We build handling robots and sell them through welding dealers, who keep asking for one that welds. Their customers make chair frames, racks and brackets in small batches, with a lot of clamps in the way. Please design a floor-mounted six-axis arc welding robot arm, about 1,000 a year. The wire feeder and torch ride on the arm; the controller stands in its own cabinet.

It needs 1,411 mm of reach to the wrist centre and 4 kg of payload, torch included, with the load's centre up to 250 mm ahead of the wrist centre and 70 mm off the last axis. The three main axes should do 180°/s, the next two 360°/s and the last 500°/s. It must swing at least 150° each way at the base and twist the torch 180° each way. Repeatability should be ±0.1 mm. It welds at 350 A, 60% duty, with 1.2 mm wire. The cabinet gives 200 V and 1.5 kW on average. There will be spatter and grinding dust, and the torch lead mustn't hang in loops that catch on clamps.

Dealers install it with one workshop hoist, so keep it under 180 kg with feeder and torch. It bolts to their pedestals: four M16 on a 320 mm square. They also have to change the torch cable and the wrist wiring on site without opening a gear room. We're a machine shop at heart: our mills are three-axis, and we have no way to grind gear teeth.

**Design reasoning**

## What the load asks of each axis

The links are 160 mm out to the shoulder, 580 mm of lower arm, then 165 mm up and 650 mm forward to the wrist centre. Stretched, that is 160 + 580 + √(165² + 650²) = 1,410.6 mm.

I estimate 13 kg for the lower arm, 33 kg for elbow and feeder, 7 kg for the forearm and 4 kg for the wrist. The stretched, level arm then loads the shoulder with (13×0.29 + 33×0.61 + 7×1.01 + 4×1.37 + 4×1.50) × 9.81 ≈ 416 N m. At the elbow it is (33×0.03 + 7×0.43 + 4×0.79 + 4×0.92) × 9.81 = 106 N m. At the bend axis, the load's centre is √(250² + 70²) = 260 mm away, so payload and wrist give (4×0.26 + 4×0.12) × 9.81 = 14.9 N m. At the roll axis, with the wrist bent square, the forearm's weight about 45 mm to the side brings this to about 16 N m. At the twist axis the payload gives 4 × 9.81 × 0.07 = 2.7 N m.

| Axis | Static need, N m | Rated / peak, N m | Motor and ratio | Speed |
|---|---|---|---|---|
| J1 swing | none | 230 / 690 | 750 W, 120:1 | 210°/s |
| J2 shoulder | 416 | 490 / 1,300 | 1,000 W, 121:1 | 210°/s |
| J3 elbow | 106 | 240 / 600 | 500 W, 121:1 | 210°/s |
| J4 roll | about 16 | 17 / 45 | 100 W, 70.6:1 | 420°/s |
| J5 bend | 14.9 | 16.5 / 34 | 100 W, 70:1 | 420°/s |
| J6 twist | 2.7 | 3.6 / 7.5 | 100 W, 50:1 | 600°/s |

The J6 motor could give 0.32 × 50 = 16 N m before losses. Its small reducer can't take that, so the amplifier limits the motor to 7.5/50 = 0.15 N m, the table's peak before losses.

## Where the torch cable runs

This choice shapes everything beyond the elbow.

| Question | Chosen | Rejected, and why |
|---|---|---|
| Torch cable | Through the roll axis | Outside the elbow: at 92 mm radius, 155° of roll draws in 249 mm of cable, which needs a loop |
| Forearm | One beam, 62 to 96 mm to the right | A fork: a mirrored beam makes it 192 mm wide and shuts the cable in |
| Roll drive | Reducer 123 mm to the side, with spur gears | A coaxial hollow reducer of this size has a 19 mm bore; the cable's end sleeve is 22 mm |
| Gear play | Spring-loaded split pinions | Plain hobbed pair: 0.08 mm play at 72 mm radius is 0.08 × 452/72 = 0.50 mm at the wire tip |
| Bend drive | Motor in the forearm's root, with a belt | A motor on the axis blocks the hollow shaft that the wrist's wires need, and hangs 0.7 kg at the wrist |

The cable passes a 30 mm liner in J4, runs beside the beam and enters the 42 mm bore of the tool flange.

## Holding the mesh shut without ground teeth

The J4 and J6 gears follow their reducers, so their play reaches the torch in full. Each pinion is therefore split, and four springs turn a thin gear against the far flanks. At J4 they press with about 79 N each: 4 × 79 × 0.042 × 96/68 = 18.7 N m, above the 16 N m that the axis holds. At J6 the same layout gives about 3.1 N m against 2.7. J1's gears are plain, because the 32.5:1 reducer after them divides their play.

## Shoulder, elbow and base

J2 and J3 use coaxial cycloidal reducers whose own bearings carry the next link from one side. Twelve M10 screws hold the lower arm at J2. At 27 kN each and a friction of 0.15, they carry 12 × 27,000 × 0.15 × 0.05 = 2,430 N m against a peak of 1,300.

J1 has a hollow reducer with a cable tube of 39 mm bore through it. Its end stop is a soft steel pin under the turret. The drive's peak puts 690/0.138 = 5 kN on it, which bends the 26 mm neck with about 135 MPa. The stretched arm at full speed holds about 335 J; the pin is meant to take that by bending, at 20 kN over 17 mm, and is then replaced. A motor that still pushes adds 5 kN × 17 mm = 85 J, so the pin's bend must be recalculated with it and crash-tested before release.

## Materials and making

Base and turret are iron, because they stay near the swing axis. The arms and housings that the shoulder lifts are cast in aluminium. All milled faces and bores of the castings lie square to the main axes, to suit three-axis mills.

| Pieces | Material | Process and what it asks |
|---|---|---|
| Base, turret | cast iron | Sand cast with cores; 3 mm of stock on most milled faces |
| Lower arm, elbow housing, forearm, wrist castings, gear covers | aluminium A356 | Sand cast, milled; draft from each parting |
| Belt cover | aluminium A380 | Die cast, 3.5 mm wall |
| Motor caps, wrist covers | PC-ABS V0 | Injection moulded, 2.5 mm wall |
| Flat covers | aluminium 5052-H32 | Laser cut; all but the base lid tapped |
| Connector plate, J5 motor plate, mast, feeder bracket | mild steel S235 | Laser cut; mast and bracket bent |
| Gears, J4 shaft, tool flange | alloy steel 42CrMo4 | Turned; gears hobbed at about 30 HRC, journals ground |
| Pulleys, seal ring, adapter, sensor mount | aluminium 6061-T6 | Turned, milled or drilled |
| Torch neck, nozzle | copper | Bent tube; turned bar |
| Diffuser, shank, cable pins | brass C360 | Turned |
| Buffers; boots | rubber NBR; rubber CR | Compression moulded |

Motors with brakes and absolute encoders, reducers, bearings, seals, belt, feeder and shock sensor are bought. Their bolt circles must be confirmed on the suppliers' drawings.

## Current, gas and wires that twist

At 60% duty, 350 A heats like 350 × √0.6 = 271 A. Twelve 6 mm² strands share it at about 22.5 A each. They lie loosely round the gas hose, which holds the wire liner. There is no swivel, so J4 and J6 together can twist the cable by 155 + 205 = 360°. It is a wearing part.

The main harness rises untaped through J1, so that each wire twists by itself. The wrist has its own harness, with two plug pairs in the elbow's box. It winds round the J4 liner in a ring at least 8.6 mm wide, then passes through the belt room and the hollow J5 reducer.

## Building and servicing it

1. Press the stop pin into the turret, bolt on the J1 reducer, and lower the turret over the cable tube onto the base.
2. Fit the J1 motor, the J2 drive and the lower arm.
3. Build the J3 and J4 drives into the elbow and hang it on the arm.
4. Build shaft, bearings, cover and gear onto the forearm and slide it in, turning the split pinion against its springs.
5. Fit the J5 reducer, the bench-built wrist, then feeder and torch.
6. Lay the wiring, fit the J5 motor and belt, and close the covers.

To change the torch cable, the dealer takes off the feeder lid, the sensor's boot and the shock sensor, unplugs the sensor's wires and loosens one clamp screw at each end.

## Check against the brief

| Target | Verdict |
|---|---|
| 1,411 mm reach | Met: 1,410.6, rounded |
| 4 kg at 250 and 70 mm | Not shown: on estimated masses J4 needs about 16 of its rated 17 N m, J5 14.9 of 16.5; the masses must be taken from the model, and these drives enlarged if they come out higher |
| 180 / 360 / 500°/s | Top speeds are 210 / 420 / 600; under full load in the worst pose J2, J4 and J5 keep even the target speeds only in bursts, which stays open |
| Swing 150°, twist 180° | Met: 170° and 205° |
| ±0.1 mm | To be tested |
| 350 A at 60%, 1.2 mm wire | Heat to be tested; the contact tip is for 1.2 mm wire |
| 200 V, 1.5 kW average | Voltage met; average to be tested, as the motors' ratings add up to 2,550 W |
| Under 180 kg | Met: 162 kg, with feeder and torch estimated |
| Four M16 on 320 mm | Met |
| One hoist | Two M12 eyebolts, rated 240 kg each on a sling at 45°, are enough for 162 kg; a transport pose with the centre of mass below them has to be found, or the eyebolts moved higher, and the balance then tested |
| Torch cable changed on site | No gear room is opened, and the 22 mm end sleeve passes the 30 mm liner; threading the sensor's small plug beside the cable is to be tested |
| Wrist wiring changed on site | No gear room is opened; threading it past the liner is to be tested |
| Spatter, dust, no snagging | To be tested; the wire conduit hangs free behind the elbow and needs a guide to keep it off clamps, which isn't in the model yet |
| 1,000 a year, three-axis mills, no gear grinding | Mills and gears met: castings are cut along the main axes, teeth only hobbed. 1,000 a year isn't shown; the machine hours per robot must be added up |

These weak spots remain:
- At 210°/s the J2 motor's 1,000 W gives 1,000/3.665 = 273 N m before losses, less than the 416 N m that the stretched arm needs. J4 and J5 are alike, with 100/7.33 = 14 N m at 420°/s. In such poses they reach full speed only in short bursts. Their average heating over a welding cycle must be worked out before release, and the motors enlarged if it exceeds their rating.
- The drives' peak torque and the arm's weight press the J2 stops with (1,300 + 416)/0.175 = 9.8 kN and the J3 stops with (600 + 106)/0.102 = 6.9 kN. That the castings hold this isn't proven, and the stops don't take a full-speed crash. The controller must brake first. If it fails, a casting could break and the arm could fall on someone, so before release these stops must be strengthened and crash-tested at full speed with the 4 kg load, which may cost some travel and weight. This need is missed: how far each stop must give, and at what force, so that the castings stay whole has still to be worked out, and the model doesn't have these stronger stops yet. J4 and J6 have no hard stops, so the controller alone limits how far they twist the cable. What overtwist the cable bears must be known before release, or stops added.
- The gears aren't case-hardened, so their wear under the springs needs a life test.
- Some milled edges, mostly at the J4 gear cover's screw pockets, are out of the chamfer mill's reach and need a hand scraper before painting.

design.py (build123d, millimetres) builds the pieces and their assembly, and ends with product, the parts list, where each made piece names the folder of its shop programs. Its other words: bodies: what moves as one, the first standing still; joins: how the copies of a body hold; joints: a tree, each at 0 in the pose drawn; flexible: thin and springy; couples: gears, screws, belts and cables; cables: drawn only; order: each copy with the way it comes from, and how far; show: about six seconds of the product at work; stands: false if it is held, hung or bolted down; mounted: what a wall, door or bench holds; yearly: how many are made in a year; spec: the ratings, loads, sizes and flows of such a product; drives: what moves each axis; tools: tool points with their payload; harnesses: wires and cables with their ends, holds and runs, cut to length; tolerances: datums, sizes and fits that matter, by piece. Part 1 of 5:

FILE: design.py
"""Six-axis arc welding robot with the torch cable through the arm: reach 1411, payload 4 kg.

Each link is drawn about its own axis in the L pose: X forward, Y to the robot's left, Z up.
"""

import math
from bisect import bisect
from collections import namedtuple
from contextlib import contextmanager
from functools import cache
from itertools import accumulate

from build123d import *


def polar(radius, angle, about=(0, 0)):
    return (about[0] + radius * math.cos(math.radians(angle)), about[1] + radius * math.sin(math.radians(angle)))


def ring(pcd, count, start=0, about=(0, 0)):
    return [polar(pcd / 2, start + 360 * k / count, about) for k in range(count)]


def corners(x0, x1, y0, y1, r):
    """A rectangle as its four corner rounds (x, y, radius)."""
    return [(x0 + r, y0 + r, r), (x1 - r, y0 + r, r), (x1 - r, y1 - r, r), (x0 + r, y1 - r, r)]


# ---------------------------------------------------------------- axes
SHOULDER_X, SHOULDER_Z = 160, 430
ARM_LENGTH = 580
ELBOW_OFFSET = 165
FOREARM_LENGTH = 650
FLANGE_X = 180
POSE = {"J1": 0, "J2": 32, "J3": -19, "J4": 6, "J5": 86, "J6": -32}
TRAVEL = {"J1": (-170, 170), "J2": (-90, 155), "J3": (-155, 82), "J4": (-155, 155), "J5": (-135, 135), "J6": (-205, 205)}

# ---------------------------------------------------------------- shop sizes
STOCK = 3  # left on cast faces for machining
DRAFT = 1.5
EDGE_BREAK = 0.3  # the chamfer mill takes it off the milled edges of the housings
PLATE_SHEET, BRACKET_SHEET, FLANGE_SHEET = 4.76, 6.35, 1.52
PITCH = {3: 0.5, 4: 0.7, 5: 0.8, 6: 1, 8: 1.25, 10: 1.5, 12: 1.75}
TAP_DRILL = {3: 2.5, 4: 3.3, 5: 4.2, 6: 5, 8: 6.8, 10: 8.5, 12: 10.2}
CLEAR = {3: 3.4, 4: 4.5, 5: 5.5, 6: 6.6, 8: 9, 10: 11, 16: 18}
CAP_HEAD = {3: (5.5, 2.5), 4: (7, 3), 5: (8.5, 4), 6: (10, 5), 8: (13, 6), 10: (16, 8), 12: (18, 10)}  # ISO 4762: head, key
WASHER = {4: (4.3, 9, 0.8), 8: (8.4, 16, 1.6), 10: (10.5, 20, 2)}  # ISO 7089
PILOT_PLAY = 0.04  # comes off each spigot
SHAFT_PLAY, PRESS = 0.02, 0.02  # of a hub that slides on, and of a ring that is pressed
O_RING_CORD, O_RING_GROOVE, FACE_RING = 2, (1.6, 2.8), 6
ZERO_SLOT, ZERO_SLOT_DEPTH = 6, 2  # in both faces of each joint: a gauge key enters the pair at 0 degrees, where the encoder is set

# ---------------------------------------------------------------- bought drives
# Outer sizes and masses are those of each class; bolt circles and pilots await the supplier's drawings
Plugs = namedtuple("Plugs", "kinds sockets at box out")  # of power and encoder
BIG_PLUGS, SMALL_PLUGS = Plugs(("M17 7", "M12 8"), (17, 12), (-13, 15), 54, 18), Plugs(("M12 power 6", "M8 8"), (12, 8), (-6.3, 8.3), 25, 10)  # sealed
COVERED_PLUGS = Plugs(("Micro-Fit 2x3", "JST GH 7"), (), (-6, 6), 24, 9)
Servo = namedtuple("Servo", "square corner stator brake encoder spigot pcd screw shaft reach key plugs")
J1_SERVO = Servo(100, 64, 90, 30, 26, 80, 115, 6, 16, 30, 5, BIG_PLUGS)
J2_SERVO = Servo(130, 82, 92, 34, 30, 110, 145, 8, 22, 45, 6, BIG_PLUGS)
J3_SERVO = J2_SERVO._replace(stator=62)
WRIST_SERVO = Servo(40, 27, 54, 24, 18, 30, 46, 4, 8, 25, 0, COVERED_PLUGS)
J4_SERVO = WRIST_SERVO._replace(plugs=SMALL_PLUGS)  # it stands in the open behind the elbow
SERVO_FLANGE, WRIST_SERVO_FLANGE = 12, 5
SERVO_SPIGOT, WRIST_SERVO_SPIGOT = 3, 2.5
CAP_D, CAP_HEIGHT, CAP_WALL = 129, 40, 2.5
CAP_FILLET = CAP_WALL / 2  # in the inside corners
CAP_SCREWS = ring(126, 4, 22.5)

Cycloid = namedtuple("Cycloid", "flange pilot back pcd screw count output out_pcd out_screw out_count spigot")
J2_CYCLOID = Cycloid(183, 150, 124, 166, 8, 12, 126, 100, 10, 12, 70)
J3_CYCLOID = Cycloid(133, 110, 92, 122, 5, 12, 94, 72, 8, 10, 50)
# Levels through a shoulder or elbow joint, from the motor's seat
SEAL_AT, CHAMBER_AT, PILOT_AT, CASE_AT, CASE_TOP, OUTPUT_AT, HUB_AT = 5, 13, 35, 47, 61, 77, 99
INPUT_HUB_D, INPUT_SEAL_D, SEAL_WIDTH = 35, 47, 7

J1_SEAT_Z, J1_CASE_Z = 110, 172
J1_FLANGE_D, J1_FLANGE, J1_PILOT_D, J1_CARRIER_D, J1_SPIGOT_D = 222, 18, 182, 150, 70
J1_CASE_SCREWS, J1_CARRIER_SCREWS = ring(208, 12, 15), ring(116, 9)
J1_GEAR_Z, J1_GEAR_BORE, J1_GEAR_SCREWS = 187, 56, ring(72, 6)
TUBE_D, TUBE_BORE, TUBE_COLLAR_D, TUBE_Z, TUBE_LENGTH, TUBE_SEAL_D = 45, 39, 56, 102, 116, 62
TUBE_SEAT_D, TUBE_SEAT, TUBE_RING_AT, TUBE_GROOVE = 50, 24, -6, (46.8, 2.5)

WAVE_FLANGE_D, WAVE_FLANGE, WAVE_PILOT_D, WAVE_OUTPUT_D, WAVE_OUTPUT_AT = 80, 10, 66, 64, 24  # size 17
WAVE_SCREWS, WAVE_OUT_SCREWS, WAVE_SHAFT_D, WAVE_BORE = ring(73, 8, 22.5), ring(50, 6, 30), 25, 19
MINI_BODY, MINI_PILOT_D, MINI_OUTPUT_D, MINI_OUTPUT_AT, MINI_OUT_SCREWS = 16, 34, 28, 17, ring(18, 4)  # size 11

Gears = namedtuple("Gears", "module pinion wheel width")
J1_GEARS, J4_GEARS, J6_GEARS = Gears(2, 19, 70, 12), Gears(1.5, 68, 96, 17), Gears(1, 51, 85, 12)
BACKLASH = 0.04  # comes off each tooth
# The J4 and J6 pairs come after their reducers, so their pinions are split: four springs turn a thin scissor gear against the far flanks.
# They hold the mesh shut against the moment that the wrist may carry and, at J4, the weight of wrist and forearm as well
Spring = namedtuple("Spring", "outer wire coils free fitted")
Clip = namedtuple("Clip", "shaft groove groove_width thick back lug")  # DIN 471
Scissor = namedtuple("Scissor", "width top spring_r travel spring clip")
J4_SCISSOR = Scissor(5, 23, 42, 0.4, Spring(6, 1.1, 8, 19, 14), Clip(65, 62, 2.65, 2.5, 6.3, 7.8))
J6_SCISSOR = Scissor(4, 15.5, 19.5, 0.3, Spring(4, 0.7, 7, 11, 8.5), Clip(30, 28.6, 1.6, 1.5, 3.5, 5))
SCISSOR_PLAY = 0.05


def centres(gears):
    return gears.module * (gears.pinion + gears.wheel) / 2


# ---------------------------------------------------------------- base
BASE_TOP, BASE_R, DECK_Z = 170, 170, 95
ANCHOR_SQUARE, FOOT_R, FOOT_HEIGHT, FOOT_RIB_R, FOOT_RIB_TOP = 320, 30, 28, 206, 92
ANCHORS = ring(ANCHOR_SQUARE * math.sqrt(2), 4, 45)
REAR_BOX_X, REAR_BOX_HALF, REAR_BOX_TOP = -255, 85, 132
REAR_PLATE = corners(-81, 81, 4, 128, 6)
REAR_SCREWS = [(y, z) for y in (-74, 74) for z in (16, 66, 116)]
REAR_LID_Z, REAR_LID, REAR_LID_SCREWS = REAR_BOX_TOP - 2, corners(-254, -186, -81, 81, 5), [(x, y) for x in (-246, -194) for y in (-75, 75)]
SOCKETS = [(-32, 64), (32, 64)]
SOCKET_WINDOW, SOCKET_SCREWS = (35, 66), [(u, v) for u in (-16, 16) for v in (-41.5, 41.5)]  # size 10B housing
BASE_TIE, BASE_EARTH, BASE_TIE_Z = (-125, 0), (-112, -52), 45
# The turret's dog meets a lug in the base at 171 degrees. The drive's peak torque, 5 kN there, leaves it straight;
# the stretched arm at full speed, 335 J, bends its neck with 20 kN over 17 mm, and the castings stay whole
J1_STOP_R, J1_LUG_HALF, J1_LUG_TOP = 138, 9.8, 132
J1_DOG_SEAT_D, J1_DOG_SEAT, J1_DOG_NECK_D, J1_DOG_D, J1_DOG_LENGTH, J1_RING_HEIGHT = 30, 40, 26, 18, 100, 15
J1_DOG_Z = J1_CASE_Z + 1 + J1_DOG_SEAT

# ---------------------------------------------------------------- turret
SKIRT_R, SKIRT_TOP, TUB_R, TUB_WALL, TUB_TOP, TURRET_DECK = 195, 190, 166, 10, 306, 214
RIM_DIP_Y, RIM_DIP, RIM_DIP_R = -90, 16, 40  # the rim clears the lower arm while the front buffer gives
SHOULDER = (SHOULDER_X, SHOULDER_Z)
SHOULDER_R, J2_SEAT_Y = 98, -25
# height, right, left, front and back (both as -x), fullness
COLUMN_ROWS = [(184, -76, 64, -183, -122, 3.2), (245, -75, 42, -196, -120, 3.6), (305, -73, 4, -219, -112, 4.5), (350, -72, -22, -240, -96, 6), (425, -70.5, -27, -254, -68, 7)]
J1_MOTOR_ANGLE = 120
J1_MOTOR = polar(centres(J1_GEARS), J1_MOTOR_ANGLE)
# The J1 motor is the lid of the grease room: it has an oil seal on its shaft, and its spigot presses an O-ring on the floor of the bore
J1_MOTOR_BORE, J1_MOTOR_RING = SERVO_SPIGOT + O_RING_GROOVE[0], J1_SERVO.spigot - O_RING_CORD
TURRET_BOX, TURRET_BOX_Y = [(-97, 218, 18), (72, 234, 34), (0, 262, 30), (-97, 274, 18)], -200
TURRET_BOX_SCREWS = [(-104, 211), (-5, 206.5), (98, 228), (14, 281), (-104, 281)]
TURRET_BOX_POCKETS = [corners(-106, 2, 209, 283, 12), corners(30, 99, 209, 255, 20)]  # both ends of the box are cored down to the tub's wall
TURRET_TIE, TURRET_TIE_Y, TURRET_TIE_ANGLE = (62, 250), -172, 65
BOARD_AT, BOARD_Y, BOARD_SIZE, BOARD_PLUG = (-52, 246), -168, (80, 52), (13, -15)
BOARD_SCREWS = [(u, v) for u in (-35, 35) for v in (-21, 21)]
MAST_SCREWS, MAST_TIE_Z = [(-78, -37), (-56, -37)], 300
J1_PLUGS, J1_PLUG_Z = [(-18, -57), (40, 42)], 211
EYES, EYE_Z = ring(296, 2, 80), TUB_TOP - 1  # for two eyebolts DIN 580 M12, 340 kg each; screws close the threads in service
TRANSPORT_Y, TRANSPORT_SCREWS = 168, [(30, 217), (30, 241)]
J2_OUTLET, J3_OUTLET = ("+Z", SHOULDER_Z + 91, (SHOULDER_X - 22, -48)), ("-X", -80, (-3, -16))  # grease outlets: side, level, place

# ---------------------------------------------------------------- lower arm
J3_SEAT_Y, ELBOW_HUB_R = 20, 78
# along the arm, right side, left side, half depth
ARM_ROWS = [(20, -120, -78, 90), (70, -123, -78, 79), (112, -136, -77, 67), (158, -150, -76, 59), (220, -151, -74, 55), (300, -151, -68, 53),
            (395, -150, -58, 52), (440, -136, -50, 52), (480, -112, -39, 55), (522, -88, -33, 62), (565, -73, -33, 68)]
ARM_ROOM = [(125, -111, -85, 50), (205, -111, -84, 44), (300, -111, -77, 44), (380, -111, -69, 43), (445, -104, -60, 41), (485, -96, -49, 41)]
ARM_COVER_Y, ARM_CHANNEL_Y, ARM_CHANNEL_HALF = -146, -120, 24
ARM_COVER = corners(-42, 42, 165, 395, 10)
ARM_COVER_SCREWS = [(x, z) for x in (-34, 34) for z in (178, 280, 382)]
ARM_WINDOWS = (245, 325)
ARM_TIES = [(0, 182), (0, 388)]
ARM_EARTH, ARM_EARTH_Y = (14, 285), ARM_CHANNEL_Y - 1.5
ARM_STOPS, ARM_STOP_X = [(-95, 175), (-62, 478)], 60
ARM_BOSSES, ARM_BOSS_R = [(182, -69, 6, 8), (436, -27, 8, 14)], 21  # for the transport bracket: along the arm, face, thread and its depth
BUFFER_D, BUFFER_HEIGHT, BUFFER_WEB = 28, 12, 4
OVERRUN, ANVIL_HALF = 2, 16  # each buffer meets a cast anvil so many degrees past its end of the range

# ---------------------------------------------------------------- elbow housing
ELBOW_BOSS_R = 85
J4_AXIS, J4_MOTOR_ANGLE = (0, ELBOW_OFFSET), -25
J4_MOTOR = polar(centres(J4_GEARS), J4_MOTOR_ANGLE, J4_AXIS)
CASE_BACK, CASE_FRONT, LOBE_FRONT, RING_SEAT, RING_FRONT = 75, 150, 174, 178, 188
BARREL_R, LOBE_R, RING_R = 92, 66, 86
GEAR_CASE = [(*J4_AXIS, BARREL_R), (5, 85, 42), (*J4_MOTOR, LOBE_R), (113, 204, -24), (-6, 196, 82)]
GEAR_ROOM = [(*J4_AXIS, 77), (*J4_MOTOR, 55.5)]
J4_WAVE_X, GEAR_ROOM_X, J4_GEAR_X = 112, 120, 132
J4_COVER_SCREWS = [*(polar(84, a, J4_AXIS) for a in (45, 90, 135, 180, 225)), (10, 56), *(polar(60.5, a, J4_MOTOR) for a in (-80, -10, 60))]
J4_DOWELS = [polar(84.5, 112, J4_AXIS), (40, 62)]
J4_PLUGS = [polar(24, 110, J4_MOTOR), polar(20, -20, J4_MOTOR)]
RING_SCREWS = ring(158, 8, 22.5)
J4_FRONT_BEARING, J4_REAR_BEARING, J4_SEAL = (70, 100, 13), (60, 78, 10), (80, 95, 8)  # preloaded crossed rollers, and a 6812 that finds its place in retaining compound
J4_REAR_BEARING_X = 86
SHIM, SHIMS = 0.3, {"J4 shim": (92, 99.7), "J6 shim": (84, 89.7)}  # picked at assembly, to clamp the J4 bearing and preload the J6 pair
ELBOW_BOX, ELBOW_BOX_Y = corners(72, 146, 108, 272, 16), -150
ELBOW_BOX_SCREWS = [(137, 117), (139, 190), (137, 263), (81, 263), (79, 168)]
ELBOW_FRONT_X, ELBOW_FRONT_SCREWS = 146, [(-130, 205), (-130, 245)]
ELBOW_TIE, ELBOW_TIE_Y, ELBOW_TIE_ANGLE = (104, 136), -122, 58
REAR_TIES = [(-62, 192), (0, 228), (-68, 163)]
BRACKET_SCREWS = [(-8, 118), (36, 118)]
BRACKET_Z, FEEDER_SCREWS = 95, [(-88, 10), (-136, 10)]
BRACKET_Y, BRACKET_BACK, BRACKET_TIE = (-24, 80), -190, (-100, 66)

# ---------------------------------------------------------------- forearm
ROOT_X, ROOT_R, SHAFT_FACE, SHAFT_FLANGE_D, SHAFT_FLANGE, SHAFT_END = 190, 72, 204, 124, 8, 78
SHAFT_SCREWS, SHAFT_BORE = ring(104, 8, 22.5), 53
# The torch cable runs inside the liner; the wrist's wires wind round it, and leave by a passage of their own
LINER_BORE, LINER_WALL, LINER_END, LINER_TIP, LINER_FLANGE_D, LINER_FLANGE, LINER_PLAY, LINER_PEG, LINER_FLAT = 30, 1.7, 64, 222, 64, 3, 0.2, (29, 0), 31
LINER_FILLET = 1  # at both sides of the flange
WIRE_PASSAGE, WIRE_PASSAGE_D = (Vector(198, -21, 0), Vector(268, -82, 8)), 20
NUT_THREAD, NUT_PITCH, NUT_HEIGHT = 65, 2, 14  # KM13
BEAM_IN, BEAM_OUT, BEAM_FLOOR, BEAM_WALL = -62, -96, -70, 6
J5_HUB_R = 49
BEAM = [(250, -52, 22), (331, -50, 24), (424, -162, -120), (575, -242, -200), (FOREARM_LENGTH, 0, J5_HUB_R), (575, 242, -200), (250, 22, 22)]
# along the forearm, right, left, bottom, top, fullness above and below
ROOT_ROWS = [(208, -66, 66, -66, 66, (2, 2)), (232, -79, 65, -75, 63, (2.2, 4)), (262, -89, 64.5, -78, 61, (2.8, 5)), (305, -91, 64, -78, 58, (3.5, 5)),
             (345, -91, 57, -62, 54, (3.5, 4)), (385, -91, 34, -47, 47, (3.5, 4)), (430, -91, 0, -40, 40, (4, 4)), (492, -91, -30, -37, 37, (4, 4))]
# The mouth opens like a trumpet, so that the torch cable bends over no edge
MOUTH_ROWS = [(208, -21.5, 21.5, -21.5, 21.5, 2), (226, -25, 25, -21, 25, 2), (242, -29, 31, -17, 30.5, 2.1), (258, -34, 43, -15, 39, 2.3),
              (275, -37, 54, -14, 49, (2.4, 2.6)), (308, -37, 55, -15, 48, (2.4, 2.8)), (345, -35, 55, -42, 43, 3), (400, -30, 52, -36, 36, 3)]
SCOOP, SCOOP_R = (490, 152), 215  # the hollow sweep from the mouth's left rim into the beam
BELT_PITCH, BELT_TEETH, BELT_WIDTH, BELT_LINE, PULLEY_TEETH = 5, 180, 9, 0.57, (20, 28)  # HTD 5M
PULLEY_R = [n * BELT_PITCH / (2 * math.pi) - BELT_LINE for n in PULLEY_TEETH]
BELT_CENTRES, BELT_ANGLE = 388, 6.5
IDLER, IDLER_R = (331, -47.5), 15  # as large as the small pulley; the teeth of the two strands pass 7 apart
J5_AXIS = (FOREARM_LENGTH, 0)
J5_MOTOR = polar(-BELT_CENTRES, BELT_ANGLE, J5_AXIS)
PULLEY_Y, PULLEY_FLANGE, PULLEY_RIM, PULLEY_WIDTH = -83.5, 1.5, 2.5, 10
STAKE_R, STAKE_WALL, STAKE_LIP, STAKE_LAP, STAKE_PLAY = 18, 1, 1.2, 0.6, 0.2  # the collar for the J5 pulley's outer flange
MOTOR_PLATE, MOTOR_PLATE_SCREWS = corners(241, 320, -65.5, -4, 6), [(311, -55), (311, -14), (252, -12)]
BEAM_EARTH, BEAM_EARTH_Y = (326, 26), BEAM_FLOOR - 1.5
BEAM_TIES = [(350, 10), (432, -14)]
BEAM_POST, BEAM_POST_Y = (585, -7), -92
BELT_COVER_SCREWS = [(237.5, 34.5), (232.5, -25), (368, -52), (385, 38), (440, -38), (520, 37), (520, -37), (600, 38), (600, -38)]
COVER_WALL = 3.5
GAUGE_HOLE, GAUGE_HOLE_D = (560, 14), 9  # over the belt, for the tension meter
J5_STOP, J5_STOP_Y = (FOREARM_LENGTH - 86, 0), BEAM_IN - 0.5  # the cheek meets this buffer at 137 degrees
ROOT_LUG_TOP, ROOT_LUG_SCREW = 79.5, (220, 0)
ROOT_LUG_SEAT = ROOT_LUG_TOP - 1.5  # spot face under the screw's head
# outline and outer face of the cover's three steps
COVER_STEPS = [(BEAM, -114), (corners(300, 508, -28, 29, 10), -118), (corners(246, 372, -40, 28, 10), -126)]

# ---------------------------------------------------------------- wrist
CHEEK_OUT, CHEEK_IN, CHEEK_LAP = -60, -36, -50
J6_CASE_X, J6_SPLIT_X, J6_COVER_X = 134, 160, 177
CHEEK = [(0, 0, 46), (152, -35, 8), (152, 35, 8)]
CHEEK_SCREWS = [(x, z) for x in (141, 153) for z in (-35, 35)]
CHEEK_COVER = [(0, 0, 34), (82, -18, 10), (82, 18, 10)]
CHEEK_COVER_SCREWS, CHEEK_COVER_HEIGHT = [(-39, 0), (64, 35), (64, -35)], 15
CHEEK_TIE, WIRE_TUBE_SEAT = (52, -6), 28
J6_MOTOR = (0, -centres(J6_GEARS))
J6_CASE = [(-44, 39, 6), (-44, -39, 6), (-26, -92, 17), (16, -90, 21), (0, 0, 54), (*polar(62, 35), -7.5), (*polar(51, 45), 6), (*polar(62, 55), -7.5), (0, 0, 54)]
J6_COVER_SCREWS = [(-22, 45), polar(51, 45), (49, -12), (34, -56), (22, -96), (-28, -96), (-36, -52)]
J6_DOWELS = [(-35, -72), (38, -38)]
J6_REAR_BEARING, J6_FRONT_BEARING, J6_SEAL = (55, 72, 9), (70, 90, 10), (65, 78, 6)  # 6811, 6814
J6_REAR_BEARING_X, J6_GEAR_X, J6_FRONT_BEARING_X = 137, 147, 160.5
J6_GREASE_PORTS = [polar(41, a) for a in (10, 70, 125)]
FLANGE_BORE, FLANGE_SCREWS, FLANGE_PIN, FLANGE_END = 42, ring(56, 6), polar(28, 30), 122  # hollow flange: six M4 on 56
MOTOR_COVER, MOTOR_COVER_HEIGHT = corners(-35.5, 27, -100, -42.5, 8), 116
MOTOR_COVER_SCREWS = [(32, -74), (-4, -105)]
PLASTIC_WALL = 2.5

# ---------------------------------------------------------------- torch
SPACER_D, SPACER, MOUNT = 104, 8, 30
SENSOR_X = FLANGE_X + SPACER + MOUNT
SENSOR_FLANGE_D, SENSOR_D, SENSOR_LENGTH, SENSOR_NOSE, HOLDER_D = 72, 54, 56, 74, 32
SENSOR_SCREWS = [polar(31, a) for a in (30, 150, 210, 330)]
# Dowels clock spacer, mount and sensor, and a key the neck; none reaches through the spacer, which insulates
MOUNT_PIN, SENSOR_PIN, DOWEL_DEPTH = polar(28, 270), polar(31, 90), 6
NECK_D, NECK_WALL, NECK_SLEEVE, NECK_X = 16, 3, 1, SENSOR_X + 50
NECK_STRAIGHT, NECK_RADIUS, NECK_ANGLE, NECK_END = 34, 70, 45, 55
NOZZLE_D, NOZZLE_BORE, NOZZLE_START, NOZZLE_END, TIP_AT, TIP_LENGTH = 23, 18.4, 5, 70, 40, 32
NOZZLE_THREAD, NOZZLE_PITCH, NOZZLE_THREAD_END, INSULATOR_THREAD, INSULATOR_PITCH, INSULATOR_LENGTH, GAS_BORE = 20, 1.5, 24, 12, 1, 22, 7

# ---------------------------------------------------------------- harness holds
TIE_HEIGHT = 6
LEAD_TIES = {"turret": [(-70, 250), (60, 250)], "lower arm": [(14, 225), (14, 350)], "elbow": [(104, 215)]}
LEAD_TURNS = {"turret": [0, 55], "lower arm": [90, 90], "elbow": [90]}  # the lead leaves the turret toward the J2 axis
MAST_Y = -13


# ================================================================ shapes
def section(x, y0, y1, z0, z1, n, mid, slope, side):
    """The outline across X at x: y0 to y1 wide at height mid, z0 to z1 high. n: 2 an ellipse, 3 full, 6 nearly square; (above, below) if they differ. Both halves lean in from mid by slope, the draft."""
    y, half, edges = (y0 + y1) / 2, (y1 - y0) / 2, []
    for high, power in zip((z1 - mid, z0 - mid), n if isinstance(n, tuple) else (n, n)):
        if abs(high) < 1e-6:
            edges.append(Edge.make_line((x, y1, mid), (x, y0, mid)))
            continue
        lean = min(slope * abs(high), 0.6 * half)
        turns = [k * math.pi / 400 for k in range(401)]
        rise = [abs(math.sin(t)) ** (2 / power) if 0 < k < 400 else 0 for k, t in enumerate(turns)]
        fine = [Vector(x, y + (half - lean * r) * math.copysign(abs(math.cos(t)) ** (2 / power), math.cos(t)), mid + high * r) for t, r in zip(turns, rise)]
        run = [0, *accumulate((b - a).length for a, b in zip(fine, fine[1:]))]
        spots = [(bisect(run, s := run[-1] * k / 12) - 1, s) for k in range(1, 12)]
        points = [fine[0], *(fine[i] + (fine[i + 1] - fine[i]) * ((s - run[i]) / (run[i + 1] - run[i])) for i, s in spots), fine[-1]]
        ways = [Vector(0, -lean, way * high).normalized() * (run[-1] / 12) for way in (1, -1)]
        edges.append(Edge.make_spline(points, ways, parameters=list(range(13)), scale=False))
    return Wire([edges[side < 0], Edge.make_line((x, y0, mid), (x, y1, mid))] if side else edges)


def even(rows):
    """Rows at even steps, on curves that pass through the given ones and never overshoot them: a loft through uneven sections bulges."""
    flat = [(*r[:5], *(r[5] if isinstance(r[5], tuple) else (r[5], r[5])), r[6]) for r in rows]
    steps = [math.hypot(b[0] - a[0], max(abs(v - u) for u, v in zip(a[1:5], b[1:5]))) for a, b in zip(flat, flat[1:])]
    rates = [[(v - u) / h for u, v in zip(a, b)] for a, b, h in zip(flat, flat[1:], steps)]
    slopes = [rates[0], *([2 * p * q / (p + q) if p * q > 0 else 0 for p, q in zip(a, b)] for a, b in zip(rates, rates[1:])), rates[-1]]
    out, count = [], min(max(round(sum(steps) / 15), 20), 40)
    for i in range(count):
        s, k = i * sum(steps) / (count - 1), 0
        while k < len(steps) - 1 and s > steps[k]:
            s, k = s - steps[k], k + 1
        t, h = s / steps[k], steps[k]
        r = [(1 + 2 * t) * (1 - t) ** 2 * a + t * (1 - t) ** 2 * h * p + t * t * (3 - 2 * t) * b + t * t * (t - 1) * h * q for a, b, p, q in zip(flat[k], flat[k + 1], slopes[k], slopes[k + 1])]
        out.append((*r[:5], (r[5], r[6]), r[7]))
    return out


def sculpt(rows, at=Plane.XY):
    """A smooth solid along X through rows (x, y0, y1, z0, z1, n) and, if given, the height of the widest line."""
    rows = [(*r[:6], r[6] if len(r) > 6 else (r[3] + r[4]) / 2) for r in rows]
    return Solid.make_loft([at * section(*r, math.tan(math.radians(DRAFT)), 0) for r in even(rows)])


UPRIGHT = Plane((0, 0, 0), x_dir=(0, 0, 1), z_dir=(-1, 0, 0))
WAYS = {"+X": (1, 0, 0), "-X": (-1, 0, 0), "+Y": (0, 1, 0), "-Y": (0, -1, 0), "+Z": (0, 0, 1), "-Z": (0, 0, -1)}


def spot(way, level, at=(0, 0)):
    """The point at that level along the way's axis; at holds the other two coordinates, in the order x, y, z."""
    point = list(at[:2])
    point.insert("XYZ".index(way[-1]), level)
    return Vector(*point)


def seat(way, level, at=(0, 0), turn=0):
    """A place on a face, with its Z along the way."""
    across = {"+X": (0, 1, 0), "-X": (0, -1, 0)}.get(way, (1, 0, 0))
    return Plane(spot(way, level, at), across, WAYS[way]).location * Rot(0, 0, turn)


def seats(way, level, points):
    return [seat(way, level, p) for p in points]


def shifted(points, by):
    return [(u + by[0], v + by[1]) for u, v in points]


def outline(rounds, grow=0, axis="Z", level=0):
    """Lines and arcs taut round (u, v, radius), anticlockwise; a negative radius is a hollow."""
    lines = []
    for (u0, v0, r0), (u1, v1, r1) in zip(rounds, [*rounds[1:], rounds[0]]):
        side = math.degrees(math.atan2(v1 - v0, u1 - u0) - math.acos((r0 - r1) / math.hypot(u1 - u0, v1 - v0)))
        lines.append((spot(axis, level, polar(r0 + grow, side, (u0, v0))), spot(axis, level, polar(r1 + grow, side, (u1, v1)))))
    return Wire([e for (a, b), (c, _) in zip(lines, [*lines[1:], lines[0]]) for e in (Edge.make_line(a, b), Edge.make_tangent_arc(b, b - a, c))])


def pad(rounds, axis, start, end, draft=DRAFT, edge=0, grow=0):
    """An outline drawn along an axis from start to end, narrowing by the draft, with its far edge rounded."""
    way, height = ("+" if end > start else "-") + axis, abs(end - start)
    less = height * math.tan(math.radians(draft))
    if len(rounds) == 1:
        radius, plane = rounds[0][2] + grow, Plane(seat(way, start, rounds[0]))
        solid = Solid.make_cone(radius, radius - less, height, plane) if draft else Solid.make_cylinder(radius, height, plane)
    elif draft:
        solid = Solid.make_loft([outline(rounds, grow, axis, start), outline(rounds, grow - less, axis, end)], ruled=True)
    else:
        solid = Solid.extrude(Face(outline(rounds, grow, axis, start)), Vector(WAYS[way]) * height)
    return solid.fillet(edge, solid.faces().sort_by(Axis((0, 0, 0), WAYS[way]))[-1].edges()) if edge else solid


def turned(profile, at=Location()):
    """A half section of (radius, z) or (radius, z, corner radius), revolved about Z."""
    with BuildPart() as part:
        with BuildSketch(Plane.XZ) as half:
            Polygon(*(p[:2] for p in profile), align=None)
            for r, z, radius in (p for p in profile if len(p) == 3):
                fillet(half.vertices().sort_by_distance((r, z, 0))[0], radius)
        revolve(axis=Axis.Z)
    return part.part.solid().moved(at)


def tube(bore, outside, z0, z1, edge=0):
    """The half section of a ring or disc, with its outer edges broken."""
    r = outside / 2
    rim = [(r - edge, z0), (r, z0 + edge), (r, z1 - edge), (r - edge, z1)] if edge else [(r, z0), (r, z1)]
    return [(bore / 2, z0), *rim, (bore / 2, z1)]


def wedge(axis, low, high, pull, reach=400):
    """The room between two levels on an axis, narrowing by the draft to both sides of a parting through the origin."""
    less, along = reach * math.tan(math.radians(DRAFT)), Vector(WAYS["+" + axis])
    out = Vector(WAYS["+" + pull]) * reach
    side = along.cross(out) * 2
    rim = [along * low, along * (low + less) + out, along * (high - less) + out, along * high, along * (high - less) - out, along * (low + less) - out]
    return Solid.extrude(Face(Wire.make_polygon([p - side for p in rim])), side * 2)


def tooth_gaps(module, teeth, z0, z1):
    """All that the hob takes from an involute gear of 20 degrees with a tooth on +X."""
    pitch = module * teeth / 2
    base, root, tip = pitch * math.cos(math.radians(20)), pitch - 1.25 * module, pitch + 1.2 * module
    involute = lambda r: math.degrees(math.tan(a := math.acos(min(base / r, 1))) - a)
    half = lambda r: 90 / teeth - math.degrees(BACKLASH / 2 / pitch) + involute(pitch) - involute(r)
    radii = [root + (tip - root) * k / 5 for k in range(6)]
    flanks = [[Vector(*polar(r, 360 * k / teeth + side * half(r)), z0) for r in radii[::-side]] for k in range(teeth) for side in (-1, 1)]
    edges = [e for a, b in zip(flanks, [*flanks[1:], flanks[0]]) for e in (Edge.make_spline(a), Edge.make_line(a[-1], b[0]))]
    return Solid.extrude(Face(Wire.make_circle(tip + module, Plane.XY.offset(z0)), [Wire(edges)]), (0, 0, z1 - z0))


# ================================================================ machined features
# way: the side that the tool comes from; level: the finished face; at: places on it; above: stock over that face
Flat = namedtuple("Flat", "name way level span cutter above", defaults=(50, STOCK + 1))
Bore = namedtuple("Bore", "name way level at d depth cored above fit", defaults=(0, 0, 0, False))
Drill = namedtuple("Drill", "name way level at d depth")
Tap = namedtuple("Tap", "name way level at d depth")
Ream = namedtuple("Ream", "name way level at d depth")
LEAD_IN = 0.5


def drilled_depth(tap):
    return tap.depth + 3 * PITCH[tap.d]


def cutter_room(cut):
    """The solids that one feature takes away."""
    if isinstance(cut, Flat):
        top = cut.level + cut.above * sum(WAYS[cut.way])
        return [pad(corners(*cut.span, cut.cutter / 2), cut.way[1], cut.level, top, 0)]
    r = cut.d / 2
    if isinstance(cut, Tap):
        core = TAP_DRILL[cut.d] / 2
        side = [(core, -drilled_depth(cut)), (core, -cut.depth), (r, -cut.depth), (r, 0)]
    elif isinstance(cut, Bore) and cut.fit:
        side = [(r, -cut.depth), (r, -LEAD_IN), (r + LEAD_IN, 0)]
    else:
        side = [(r, -cut.depth), (r, getattr(cut, "above", 0))]
    one = turned([(0, side[0][1]), *side, (0, side[-1][1])])
    return [one.moved(place) for place in seats(cut.way, cut.level, cut.at)]


def blend(builder, solid, radius, keep=lambda edge: True, mode=Mode.ADD):
    """Adds or cuts a body, and rounds the edges where it meets the part."""
    add(solid, mode=mode)
    fillet([e for e in builder.edges(Select.NEW) if keep(e @ 0.5)], radius)


def machine(*cuts):
    """Cuts the features into the part that is being built."""
    for cut in cuts:
        add(cutter_room(cut), mode=Mode.SUBTRACT, clean=False)


# ================================================================ castings
def joint_cuts(servo, gear, seat_y, at, outlet):
    """Motor seat, seal bore, reducer seat and grease outlet of a shoulder or elbow joint."""
    way, level, port = outlet
    return [
        Bore("motor seat", "+Y", seat_y, [at], 2 * servo.corner + 8, cored=40, above=12),
        Bore("motor spigot", "+Y", seat_y, [at], servo.spigot, SEAL_AT, 40, fit=True),
        Bore("seal bore", "+Y", seat_y - SEAL_AT, [at], INPUT_SEAL_D, CHAMBER_AT - SEAL_AT + STOCK + 1, 40, fit=True),
        Tap("motor screws", "+Y", seat_y, ring(servo.pcd, 4, 45, at), servo.screw, 16),
        Bore("reducer seat", "-Y", seat_y - CASE_AT, [at], gear.flange + 40, cored=gear.back, above=8),
        Bore("reducer pilot", "-Y", seat_y - CASE_AT, [at], gear.pilot, CASE_AT - PILOT_AT + 1, gear.back, fit=True),
        Tap("reducer screws", "-Y", seat_y - CASE_AT, ring(gear.pcd, gear.count, 0, at), gear.screw, 2 * gear.screw + 3),
        Bore("plug seat", way, level, [port], 16, above=6),
        Drill("grease way", way, level, [port], TAP_DRILL[10], 38),
        Tap("grease outlet", way, level, [port], 10, 10),
    ]


def dowel_slot(way, level, at, half, depth):
    """The second dowel only clocks its cover: its hole is a slot toward the first."""
    (u, v), (du, dv) = at, half
    return Flat("dowel slot", way, level - depth * sum(WAYS[way]), (u - du, u + du, v - dv, v + dv), 3.175, depth)


def zero_slot(way, face, start, end, stock=0):
    """One half of a joint's zero mark, between two points of its face."""
    (u0, v0), (u1, v1), half = *sorted((start, end)), ZERO_SLOT / 2
    return Flat("zero slot", way, face - ZERO_SLOT_DEPTH * sum(WAYS[way]), (u0 - half, u1 + half, v0 - half, v1 + half), 4.763, ZERO_SLOT_DEPTH + stock)


def joint_room(gear, seat_y, at):
    """The cored grease chamber of a shoulder or elbow joint."""
    r = gear.back / 2 + 3
    return turned([(0, -30), (20, -30), (20, CHAMBER_AT), (r, CHAMBER_AT, 3), (r + 1, CASE_AT + 30), (0, CASE_AT + 30)], seat("-Y", seat_y, at))


def buffer_face(way, at, angle, about=(0, 0)):
    """The face of one of the lower arm's buffers, with the arm turned by that angle about a joint; at counts from that joint."""
    return Plane(Pos(spot("Y", 0, about)) * Rot(0, angle, 0) * seat(way, (ARM_STOP_X + BUFFER_HEIGHT) * sum(WAYS[way]), at))


@cache
def base_outside():
    with BuildPart() as base:
        add(turned([(0, -STOCK), (BASE_R + 4.5, -STOCK), (BASE_R, BASE_TOP, 2), (BASE_R - 9, BASE_TOP, 2), (BASE_R - 11, DECK_Z + 12, 6),
                    (J1_CARRIER_D / 2 + 8, DECK_Z + 12, 4), (J1_CARRIER_D / 2 + 1, J1_SEAT_Z + STOCK), (0, J1_SEAT_Z + STOCK)], Rot(0, 0, 180)))
        blend(base, pad(corners(REAR_BOX_X - 2 * STOCK, -BASE_R + 45, -REAR_BOX_HALF - 2, REAR_BOX_HALF + 2, 8), "Z", -STOCK, REAR_BOX_TOP, edge=4) - Solid.make_cylinder(BASE_R - 6, 300, Plane.XY.offset(-50)), 8)
        reach = math.hypot(*ANCHORS[0])
        feet = [r for a in (45, 135, 225, 315) for r in ((*polar(reach + 2, a - 22), -44), (*polar(reach, a), FOOT_R), (*polar(reach + 2, a + 22), -44), (0, 0, BASE_R + 12))]
        blend(base, pad(feet, "Z", -STOCK, FOOT_HEIGHT, 3, edge=6), 7)
        slope = turned([(0, FOOT_HEIGHT - 4), (FOOT_RIB_R, FOOT_HEIGHT - 4), (BASE_R - 2, FOOT_RIB_TOP), (0, FOOT_RIB_TOP)], Rot(0, 0, 180))
        rib = pad(corners(BASE_R - 6, FOOT_RIB_R + 10, -8, 8, 3), "Z", FOOT_HEIGHT - 4, FOOT_RIB_TOP) & slope
        add([rib.rotate(Axis.Z, a) for a in (45, 135, 225, 315)])
        add(pad(corners(3 - BASE_R, 19 - J1_STOP_R, -J1_LUG_HALF, J1_LUG_HALF, 4), "Z", DECK_Z + 5, J1_LUG_TOP))
    return base.part


@cache
def base_room():
    with BuildPart() as room:
        add(pad([(0, 0, BASE_R - 5)], "Z", -STOCK, DECK_Z, edge=8))
        add(pad(corners(-64, 64, 12, DECK_Z - 10, 10), "X", REAR_BOX_X, -BASE_R + 40, 0))
        add(pad(corners(-67, 67, 9, REAR_BOX_TOP - 9, 8), "X", REAR_BOX_X - 10, -BASE_R - 3, 0))
        add(pad([(0, 0, TUBE_SEAT_D / 2 + 10)], "Z", DECK_Z + 1, TUBE_Z - TUBE_SEAT, 5, edge=3), mode=Mode.SUBTRACT)
        add(pad([(0, 0, 20)], "Z", TUBE_Z - TUBE_SEAT - 5, J1_SEAT_Z + STOCK + 15, 2))
        add([pad([(*p, 17)], "Z", DECK_Z + 1, BASE_TIE_Z - STOCK, 3) for p in (BASE_TIE, BASE_EARTH)], mode=Mode.SUBTRACT)
    return room.part


BASE_DRAINS = Drill("drain holes", "+Z", DECK_Z + 13, ring(270, 4, 45), CLEAR[6], 14)
BASE_CUTS = [
    Bore("sole", "-Z", 0, [(0, 0)], 2 * BASE_R + 60, cored=2 * BASE_R - 14, above=STOCK),
    *(Flat("sole of a foot", "-Z", 0, (x - 70, x + 70, y - 70, y + 70)) for x, y in ANCHORS),
    Flat("sole of the box", "-Z", 0, (REAR_BOX_X - 20, -BASE_R + 30, -110, 110)),
    Bore("tie and earth seats", "-Z", BASE_TIE_Z, [BASE_TIE, BASE_EARTH], 36, above=STOCK),
    Tap("earth stud", "-Z", BASE_TIE_Z, [BASE_EARTH], 5, 13),
    Tap("tie screw", "-Z", BASE_TIE_Z, [BASE_TIE], 4, 8),
    Bore("carrier screw seats", "-Z", DECK_Z + 2, J1_CARRIER_SCREWS, 20, above=3),
    Drill("anchor holes", "-Z", 0, ANCHORS, CLEAR[16], FOOT_HEIGHT + 1),
    Bore("anchor seats", "+Z", FOOT_HEIGHT - 2, ANCHORS, 38, above=3),
    Bore("reducer seat", "+Z", J1_SEAT_Z, [(0, 0)], J1_CARRIER_D + 16, cored=32, above=STOCK),
    Bore("reducer pilot", "+Z", J1_SEAT_Z, [(0, 0)], J1_SPIGOT_D, 5, 32, fit=True),
    Bore("collar seat", "+Z", J1_SEAT_Z - 5, [(0, 0)], TUBE_COLLAR_D + 1, J1_SEAT_Z - 5 - TUBE_Z, 32),
    Bore("tube seat", "+Z", TUBE_Z, [(0, 0)], TUBE_SEAT_D, TUBE_SEAT + 1, 32, fit=True),
    zero_slot("+Z", BASE_TOP, (BASE_R - 14, 0), (BASE_R + 4, 0)),
    Flat("lid seat", "+Z", REAR_LID_Z, (REAR_BOX_X - 20, -184, -100, 100), 19.05, 3),
    Flat("hand hole", "+Z", REAR_LID_Z - 8, (-243, -197, -58, 58), 19.05, 8),
    Tap("lid screws", "+Z", REAR_LID_Z, REAR_LID_SCREWS, 4, 10),
    Drill("carrier screws", "+Z", J1_SEAT_Z, J1_CARRIER_SCREWS, CLEAR[10], 16),
    Flat("plate seat", "-X", REAR_BOX_X, (-100, 100, -15, REAR_BOX_TOP + 12), above=2 * STOCK + 1),
    Tap("plate screws", "-X", REAR_BOX_X, REAR_SCREWS, 4, 10),
]


def make_base():
    with BuildPart() as base:
        add(base_outside())
        add(base_room(), mode=Mode.SUBTRACT)
        machine(BASE_DRAINS, *BASE_CUTS)
    return base.part


BOARD_POSTS = shifted(BOARD_SCREWS, BOARD_AT)


@cache
def turret_outside():
    inner, right = TUB_R - TUB_WALL, J2_SEAT_Y - CASE_AT
    with BuildPart() as turret:
        add(turned([(0, J1_CASE_Z - STOCK), (118, J1_CASE_Z - STOCK), (124, J1_CASE_Z + 1), (SKIRT_R, J1_CASE_Z + 1), (SKIRT_R - 1, SKIRT_TOP, 5), (TUB_R + 3, SKIRT_TOP + 1, 8),
                    (TUB_R - 1, 350), (inner + 2, 350), (inner - 2, SKIRT_TOP - 3, 6), (122, SKIRT_TOP - 3, 4), (116, SKIRT_TOP + 8, 4), (88, SKIRT_TOP + 8, 4),
                    (84, TURRET_DECK - 1, 3), (0, TURRET_DECK - 1)], Rot(0, 0, 180)))
        # The rim sweeps up to the shoulder at the front
        with BuildSketch(Plane.YZ):
            with BuildLine():
                Polyline((130, TUB_TOP), (SKIRT_R, TUB_TOP), (SKIRT_R, 360), (-SKIRT_R, 360), (-SKIRT_R, TUB_TOP), (-55, TUB_TOP), (-40, 346))
                Spline((-40, 346), (40, 317), (130, TUB_TOP), tangents=((1, -0.5), (1, 0)))
            make_face()
        extrude(amount=SKIRT_R, dir=(1, 0, 0), mode=Mode.SUBTRACT)
        with Locations((0, 0, TUB_TOP)):
            Box(SKIRT_R, 2 * SKIRT_R, 100, align=(Align.MAX, Align.CENTER, Align.MIN), mode=Mode.SUBTRACT)
        add(pad([(RIM_DIP_Y, TUB_TOP - RIM_DIP + RIM_DIP_R, RIM_DIP_R)], "X", 0, SKIRT_R, 0), mode=Mode.SUBTRACT)
        add(sculpt(COLUMN_ROWS, UPRIGHT))
        blend(turret, turned([(0, -STOCK), (SHOULDER_R - 3, -STOCK, 8), (SHOULDER_R, CASE_AT + STOCK), (0, CASE_AT + STOCK)], seat("-Y", J2_SEAT_Y, SHOULDER, 180)), 12)
        blend(turret, pad(TURRET_BOX, "Y", TURRET_BOX_Y - STOCK, -100, 0) - Solid.make_cylinder(inner + 4, 400), 4)
        add(pad(corners(-54, 90, -54, 54, 12), "Z", SKIRT_TOP - 6, TURRET_DECK + STOCK).moved(seat("+Z", 0, J1_MOTOR, J1_MOTOR_ANGLE)) & Solid.make_cylinder(inner + 4, 400))
        add(pad(corners(-96, -42, -50, -12, 6), "Z", SKIRT_TOP, TURRET_DECK + STOCK))
        add(pad([(J1_STOP_R, 0, J1_DOG_SEAT_D / 2 + 12)], "Z", SKIRT_TOP - 6, J1_DOG_Z + 9, edge=5))
        add([pad([(*p, 17)], "Z", SKIRT_TOP - 6, TUB_TOP + 1) for p in EYES])
        # Anvil for the lower arm's rear buffer, standing in the tub
        x, y, top = buffer_face("-X", ARM_STOPS[0], TRAVEL["J2"][0] - OVERRUN, SHOULDER).origin
        blend(turret, pad([(x, y, ANVIL_HALF + 4)], "Z", SKIRT_TOP - 6, top, edge=2), 3)
        # Anvil for the lower arm's front buffer, block for the transport bracket and the swelling beside it
        add(pad([(135, -95, 16), (150, -95, 15)], "Z", SKIRT_TOP - 2, 250, 3, edge=5) - Solid.make_cylinder(inner + 4, 400))
        blend(turret, pad(corners(-5, 65, 130, 180, 6), "Z", SKIRT_TOP - 2, 266, edge=4) - Solid.make_cylinder(inner + 4, 400), 4)
        add(pad([(*polar(TUB_R - 8, 43), 27)], "Z", SKIRT_TOP - 2, 238, 5, edge=14) - Solid.make_cylinder(inner + 4, 400))
    return turret.part


@cache
def turret_box_room():
    with BuildPart() as room:
        add(pad(TURRET_BOX, "Y", TURRET_BOX_Y - 10, BOARD_Y - STOCK, 0, grow=-6))
        add(pad([(*TURRET_TIE, 15), (*polar(36, TURRET_TIE_ANGLE, TURRET_TIE), 18)], "Y", TURRET_BOX_Y - 10, TURRET_TIE_Y, 0))
        add(pad(corners(-6, 46, 209, 262, 10), "Y", BOARD_Y - 10, -120, 0))
        add([pad(pocket, "Y", BOARD_Y - 10, -110, 0) - Solid.make_cylinder(TUB_R - 1, 400) for pocket in TURRET_BOX_POCKETS])
        add([pad([(*p, 7.5)], "Y", TURRET_BOX_Y - STOCK, -100, 0) for p in TURRET_BOX_SCREWS], mode=Mode.SUBTRACT)
        add([pad([(*p, 5)], "Y", BOARD_Y - STOCK - 1, -100, 0) for p in BOARD_POSTS], mode=Mode.SUBTRACT)
        add(pad([(*TURRET_TIE, 11.5)], "Y", TURRET_TIE_Y - 2, -100, 0), mode=Mode.SUBTRACT)
    return room.part


def turret_gear_room():
    return turned([(0, J1_CASE_Z - 25), (76, J1_CASE_Z - 25), (77, J1_CASE_Z - STOCK), (76, 203, 3), (28, 203), (27, TURRET_DECK + 20), (0, TURRET_DECK + 20)])


J1_MOTOR_SCREWS = ring(J1_SERVO.pcd, 4, J1_MOTOR_ANGLE + 45, J1_MOTOR)
TURRET_DRAINS = Drill("drain holes", "+Z", SKIRT_TOP - 2, [polar(138, a) for a in (45, 72, 168, 195, 225, 250, 295)], CLEAR[6], 16)
SKIRT_HOLES = Tap("gauge holder", "+X", SKIRT_R, [(y, SKIRT_TOP - 9) for y in (-11, 11)], 6, 12)

TURRET_CUTS = [
    Flat("gate", "-Z", J1_CASE_Z + 1, (-19, 19, SKIRT_R - 26, SKIRT_R + 16), 19.05, 5),
    Bore("stop dog face", "-Z", J1_CASE_Z + 1, [(J1_STOP_R, 0)], J1_DOG_SEAT_D + 8, above=STOCK + 1),
    Bore("stop dog seat", "-Z", J1_CASE_Z + 1, [(J1_STOP_R, 0)], J1_DOG_SEAT_D, J1_DOG_SEAT, fit=True),
    zero_slot("-Z", J1_CASE_Z + 1, (BASE_R - 6, 0), (SKIRT_R + 4, 0)),
    Bore("reducer seat", "-Z", J1_CASE_Z, [(0, 0)], 250, cored=150, above=STOCK),
    Bore("reducer pilot", "-Z", J1_CASE_Z, [(0, 0)], J1_PILOT_D, 8, 150, fit=True),
    Bore("seal bore", "-Z", 203, [(0, 0)], TUBE_SEAL_D, 8, 54, fit=True),
    Tap("reducer screws", "-Z", J1_CASE_Z, J1_CASE_SCREWS, 8, 14),
    Bore("J1 motor seat", "+Z", TURRET_DECK, [J1_MOTOR], 2 * J1_SERVO.corner + 1, above=STOCK),
    Flat("mast seat", "+Z", TURRET_DECK, (-102, -36, -56, -6), 19.05, STOCK),
    Bore("J1 motor spigot", "+Z", TURRET_DECK, [J1_MOTOR], J1_SERVO.spigot, J1_MOTOR_BORE, fit=True),
    Bore("pinion pocket", "+Z", TURRET_DECK - J1_MOTOR_BORE, [J1_MOTOR], 46, J1_SERVO.reach + 1 - J1_MOTOR_BORE),
    Tap("J1 motor screws", "+Z", TURRET_DECK, J1_MOTOR_SCREWS, 6, 15),
    Tap("mast screws", "+Z", TURRET_DECK, MAST_SCREWS, 4, 9),
    Bore("plug seats", "+Z", J1_PLUG_Z, J1_PLUGS, 16, above=3),
    Tap("J1 grease ports", "+Z", J1_PLUG_Z, J1_PLUGS, 10, 12),
    *joint_cuts(J2_SERVO, J2_CYCLOID, J2_SEAT_Y, SHOULDER, J2_OUTLET),
    zero_slot("-Y", J2_SEAT_Y - CASE_AT, polar(SHOULDER_R - 4, 0, SHOULDER), polar(SHOULDER_R + 4, 0, SHOULDER)),
    Bore("eyebolt seats", "+Z", EYE_Z, EYES, 32, above=3),
    Tap("eyebolts", "+Z", EYE_Z, EYES, 12, 22),
    Flat("transport bracket pocket", "+Y", TRANSPORT_Y, (6, 54, 204, 254), 12.7, 13),
    Tap("transport bracket screws", "+Y", TRANSPORT_Y, TRANSPORT_SCREWS, 10, 18),
    Flat("cover seat", "-Y", TURRET_BOX_Y, (-128, 120, 192, 304)),
    Tap("cover screws", "-Y", TURRET_BOX_Y, TURRET_BOX_SCREWS, 4, 10),
    Bore("board posts", "-Y", BOARD_Y, BOARD_POSTS, 14, above=STOCK + 1),
    Tap("board screws", "-Y", BOARD_Y, BOARD_POSTS, 3, 7),
    Bore("tie seat", "-Y", TURRET_TIE_Y, [TURRET_TIE], 26, above=STOCK + 1),
    Tap("tie screw", "-Y", TURRET_TIE_Y, [TURRET_TIE], 4, 8),
]


def turret_rooms():
    column = pad([(104, 226, 8), (160, 226, 10), (188, 305, 12), (104, 310, 8)], "Y", -58, -20, 0, edge=5)
    return [turret_box_room(), turret_gear_room(), joint_room(J2_CYCLOID, J2_SEAT_Y, SHOULDER), column]


def make_turret():
    with BuildPart() as turret:
        add(turret_outside())
        add(turret_rooms(), mode=Mode.SUBTRACT)
        machine(TURRET_DRAINS, SKIRT_HOLES, *TURRET_CUTS)
    return turret.part


ARM_HUBS = [(J2_CYCLOID, J2_SEAT_Y, (0, 0), SHOULDER_R), (J3_CYCLOID, J3_SEAT_Y, (0, ARM_LENGTH), ELBOW_HUB_R)]


def arm_loft(rows, n):
    return sculpt([(s, y0, y1, -half, half, n) for s, y0, y1, half in rows], UPRIGHT)


@cache
def lower_arm_outside():
    with BuildPart() as arm:
        add(arm_loft(ARM_ROWS, 6))
        for (_, seat_y, at, r), seam in zip(ARM_HUBS, (-90, 90)):
            hub = turned([(0, CASE_AT - 4), (r + 1, CASE_AT - 4), (r - 1, OUTPUT_AT + 6, 10), (r - 30, HUB_AT + 5), (0, HUB_AT + 5)], seat("-Y", seat_y, at, seam))
            add(hub & wedge("Y", seat_y - HUB_AT - 4, seat_y - CASE_AT + 3, "X"))
        add([pad([(*p, 19)], "X", side * 30, side * (ARM_STOP_X + 2), 5, edge=2) for p in ARM_STOPS for side in (1, -1)])
        add([pad([(0, z, ARM_BOSS_R)], "Y", -90, y + 2, 0) & wedge("Y", -120, y + 1.5, "X") for z, y, *_ in ARM_BOSSES])
    return arm.part


@cache
def lower_arm_room():
    with BuildPart() as room:
        add(arm_loft(ARM_ROOM, 4))
        add(pad(corners(-ARM_CHANNEL_HALF, ARM_CHANNEL_HALF, -175, ARM_CHANNEL_Y - 2, 6), "Z", 76, 470, 0))
        add([pad([(0, z - 12, 17), (0, z + 12, 17)], "Y", -130, -100, 0) for z in ARM_WINDOWS])
    return room.part


def lower_arm_rooms():
    return [lower_arm_room(), *(pad([(*at, gear.flange / 2 - 2)], "Y", seat_y - CASE_AT + 25, seat_y - OUTPUT_AT + STOCK, 0, edge=3) for gear, seat_y, at, _ in ARM_HUBS)]


def hub_cuts(gear, seat_y, at, r):
    screws = ring(gear.out_pcd, gear.out_count, 0, at)
    return [
        Bore("hub rim", "+Y", seat_y - CASE_AT - 2, [at], 2 * r + 6, cored=gear.flange - 4, above=6),
        Bore("reducer cup", "+Y", seat_y - CASE_AT - 2, [at], gear.flange + 2, OUTPUT_AT - CASE_AT - 8, gear.flange - 4),
        Bore("output seat", "+Y", seat_y - OUTPUT_AT, [at], gear.flange + 2, above=6),
        Bore("output pilot", "+Y", seat_y - OUTPUT_AT, [at], gear.spigot, 5, fit=True),
        Drill("output screws", "+Y", seat_y - OUTPUT_AT, screws, CLEAR[gear.out_screw], HUB_AT - OUTPUT_AT + 5),
        Bore("hub face", "-Y", seat_y - HUB_AT, [at], 2 * r - 44, above=10),
        Bore("counterbores", "-Y", seat_y - HUB_AT, screws, WASHER[gear.out_screw][1] + 1, gear.out_screw + 2, CLEAR[gear.out_screw]),
        Tap("grease port", "-Y", seat_y - HUB_AT, [at], 10, HUB_AT - OUTPUT_AT - 2),
    ]


LOWER_ARM_CUTS = [
    Bore("gate", "-Y", J2_SEAT_Y - HUB_AT - 5, [(0, 0)], 32, above=28),
    *(cut for hub in ARM_HUBS for cut in hub_cuts(*hub)),
    *(zero_slot("+Y", seat_y - CASE_AT - 2, polar(gear.flange / 2 - 2, side, at), polar(r + 4, side, at)) for (gear, seat_y, at, r), side in zip(ARM_HUBS, (0, 180))),
    *(cut for z, y, d, depth in ARM_BOSSES for cut in (Bore("boss face", "+Y", y, [(0, z)], 2 * ARM_BOSS_R + 2, above=2), Tap("transport bracket screw", "+Y", y, [(0, z)], d, depth))),
    Flat("cover seat", "-Y", ARM_COVER_Y, (-60, 60, 115, 440), above=6),
    Tap("cover screws", "-Y", ARM_COVER_Y, ARM_COVER_SCREWS, 4, 10),
    Bore("tie seats", "-Y", ARM_CHANNEL_Y, ARM_TIES, 26, above=3),
    Tap("tie screws", "-Y", ARM_CHANNEL_Y, ARM_TIES, 4, 8),
    Bore("earth seat", "-Y", ARM_EARTH_Y, [ARM_EARTH], 16, above=3),
    Tap("earth screw", "-Y", ARM_EARTH_Y, [ARM_EARTH], 4, 9),
    *(cut for way, x in (("+X", ARM_STOP_X), ("-X", -ARM_STOP_X)) for cut in (Bore("buffer seats", way, x, ARM_STOPS, 36, above=3), Tap("buffer screws", way, x, ARM_STOPS, 6, 14))),
]


def make_lower_arm():
    with BuildPart() as arm:
        add(lower_arm_outside())
        add(lower_arm_rooms(), mode=Mode.SUBTRACT)
        machine(*LOWER_ARM_CUTS)
    return arm.part


@cache
def elbow_outside():
    neck = [(0, 0, ELBOW_BOSS_R), (175, -48, -90), (132, 62, 14), (100, 110, 18), (36, 122, -36)]
    stop_y, along = ARM_STOPS[1]
    up, down = (buffer_face(way, (stop_y, along - ARM_LENGTH), -end - OVERRUN * sum(WAYS[way])) for way, end in zip(("-X", "+X"), TRAVEL["J3"]))
    with BuildPart() as elbow:
        add(pad(GEAR_CASE, "X", CASE_FRONT + STOCK, CASE_BACK - 6, 0, edge=20))
        add(wedge("X", CASE_BACK - 5, CASE_FRONT + 30, "Y"), mode=Mode.INTERSECT)
        blend(elbow, [pad(neck, "Y", 0, y, edge=5) for y in (J3_SEAT_Y + STOCK, J3_SEAT_Y - CASE_AT - STOCK)], 4)
        add(pad(ELBOW_BOX, "Y", 0, ELBOW_BOX_Y - STOCK, 1, grow=2.7))
        add([pad([(x, 269, 11)], "Y", 0, ELBOW_BOX_Y + 25, 1, edge=5) for x in (96, 132)])
        # Anvils for the lower arm's upper buffers: a rib under the gear case and a horn behind it
        blend(elbow, down * pad(corners(-ANVIL_HALF, ANVIL_HALF, 0, 60, 4), "X", -stop_y - 20, -ANVIL_HALF, edge=2, grow=1), 3)
        horn = pad([(stop_y, up.origin.Z, ANVIL_HALF + 4)], "X", CASE_BACK + 20, 0, 3).split(up)
        add(horn.fillet(2, horn.faces().sort_by(Axis.X)[0].edges()))
    return elbow.part


@cache
def elbow_gear_room():
    with BuildPart() as room:
        add([pad([r], "X", CASE_FRONT + 10, GEAR_ROOM_X, 0, edge=3) for r in GEAR_ROOM])
        add(pad([(*J4_AXIS, 72)], "X", GEAR_ROOM_X + 1, J4_REAR_BEARING_X + 11, 2, edge=6))
        add([pad([(*at, r)], "X", GEAR_ROOM_X + 1, CASE_BACK - 30, 0) for at, r in ((J4_AXIS, 29), (J4_MOTOR, 30))])
        add(pad([(*J4_MOTOR, WAVE_FLANGE_D / 2 - 1)], "X", CASE_BACK - 30, J4_WAVE_X - STOCK, 0))
    return room.part


@cache
def elbow_box_room():
    with BuildPart() as room:
        add(pad(ELBOW_BOX, "Y", ELBOW_BOX_Y - 10, -50, 0, grow=-5))
        add(pad([(*ELBOW_TIE, 15), (*polar(-50, ELBOW_TIE_ANGLE, ELBOW_TIE), 17)], "Y", ELBOW_BOX_Y - 10, ELBOW_TIE_Y + 2, 0))
        add(pad(corners(-138, -102, 184, 240, 10), "X", 50, 90, 0))
        add(pad([(*J4_AXIS, BARREL_R - 7)], "X", 30, CASE_FRONT, 0), mode=Mode.SUBTRACT)
        add([pad([(*p, 6.5)], "Y", ELBOW_BOX_Y - STOCK, -40, 0) for p in ELBOW_BOX_SCREWS], mode=Mode.SUBTRACT)
        add(pad([(*ELBOW_TIE, 12)], "Y", ELBOW_TIE_Y - 2, -40, 0), mode=Mode.SUBTRACT)
    return room.part


def elbow_rooms():
    return [elbow_gear_room(), elbow_box_room(), joint_room(J3_CYCLOID, J3_SEAT_Y, (0, 0))]
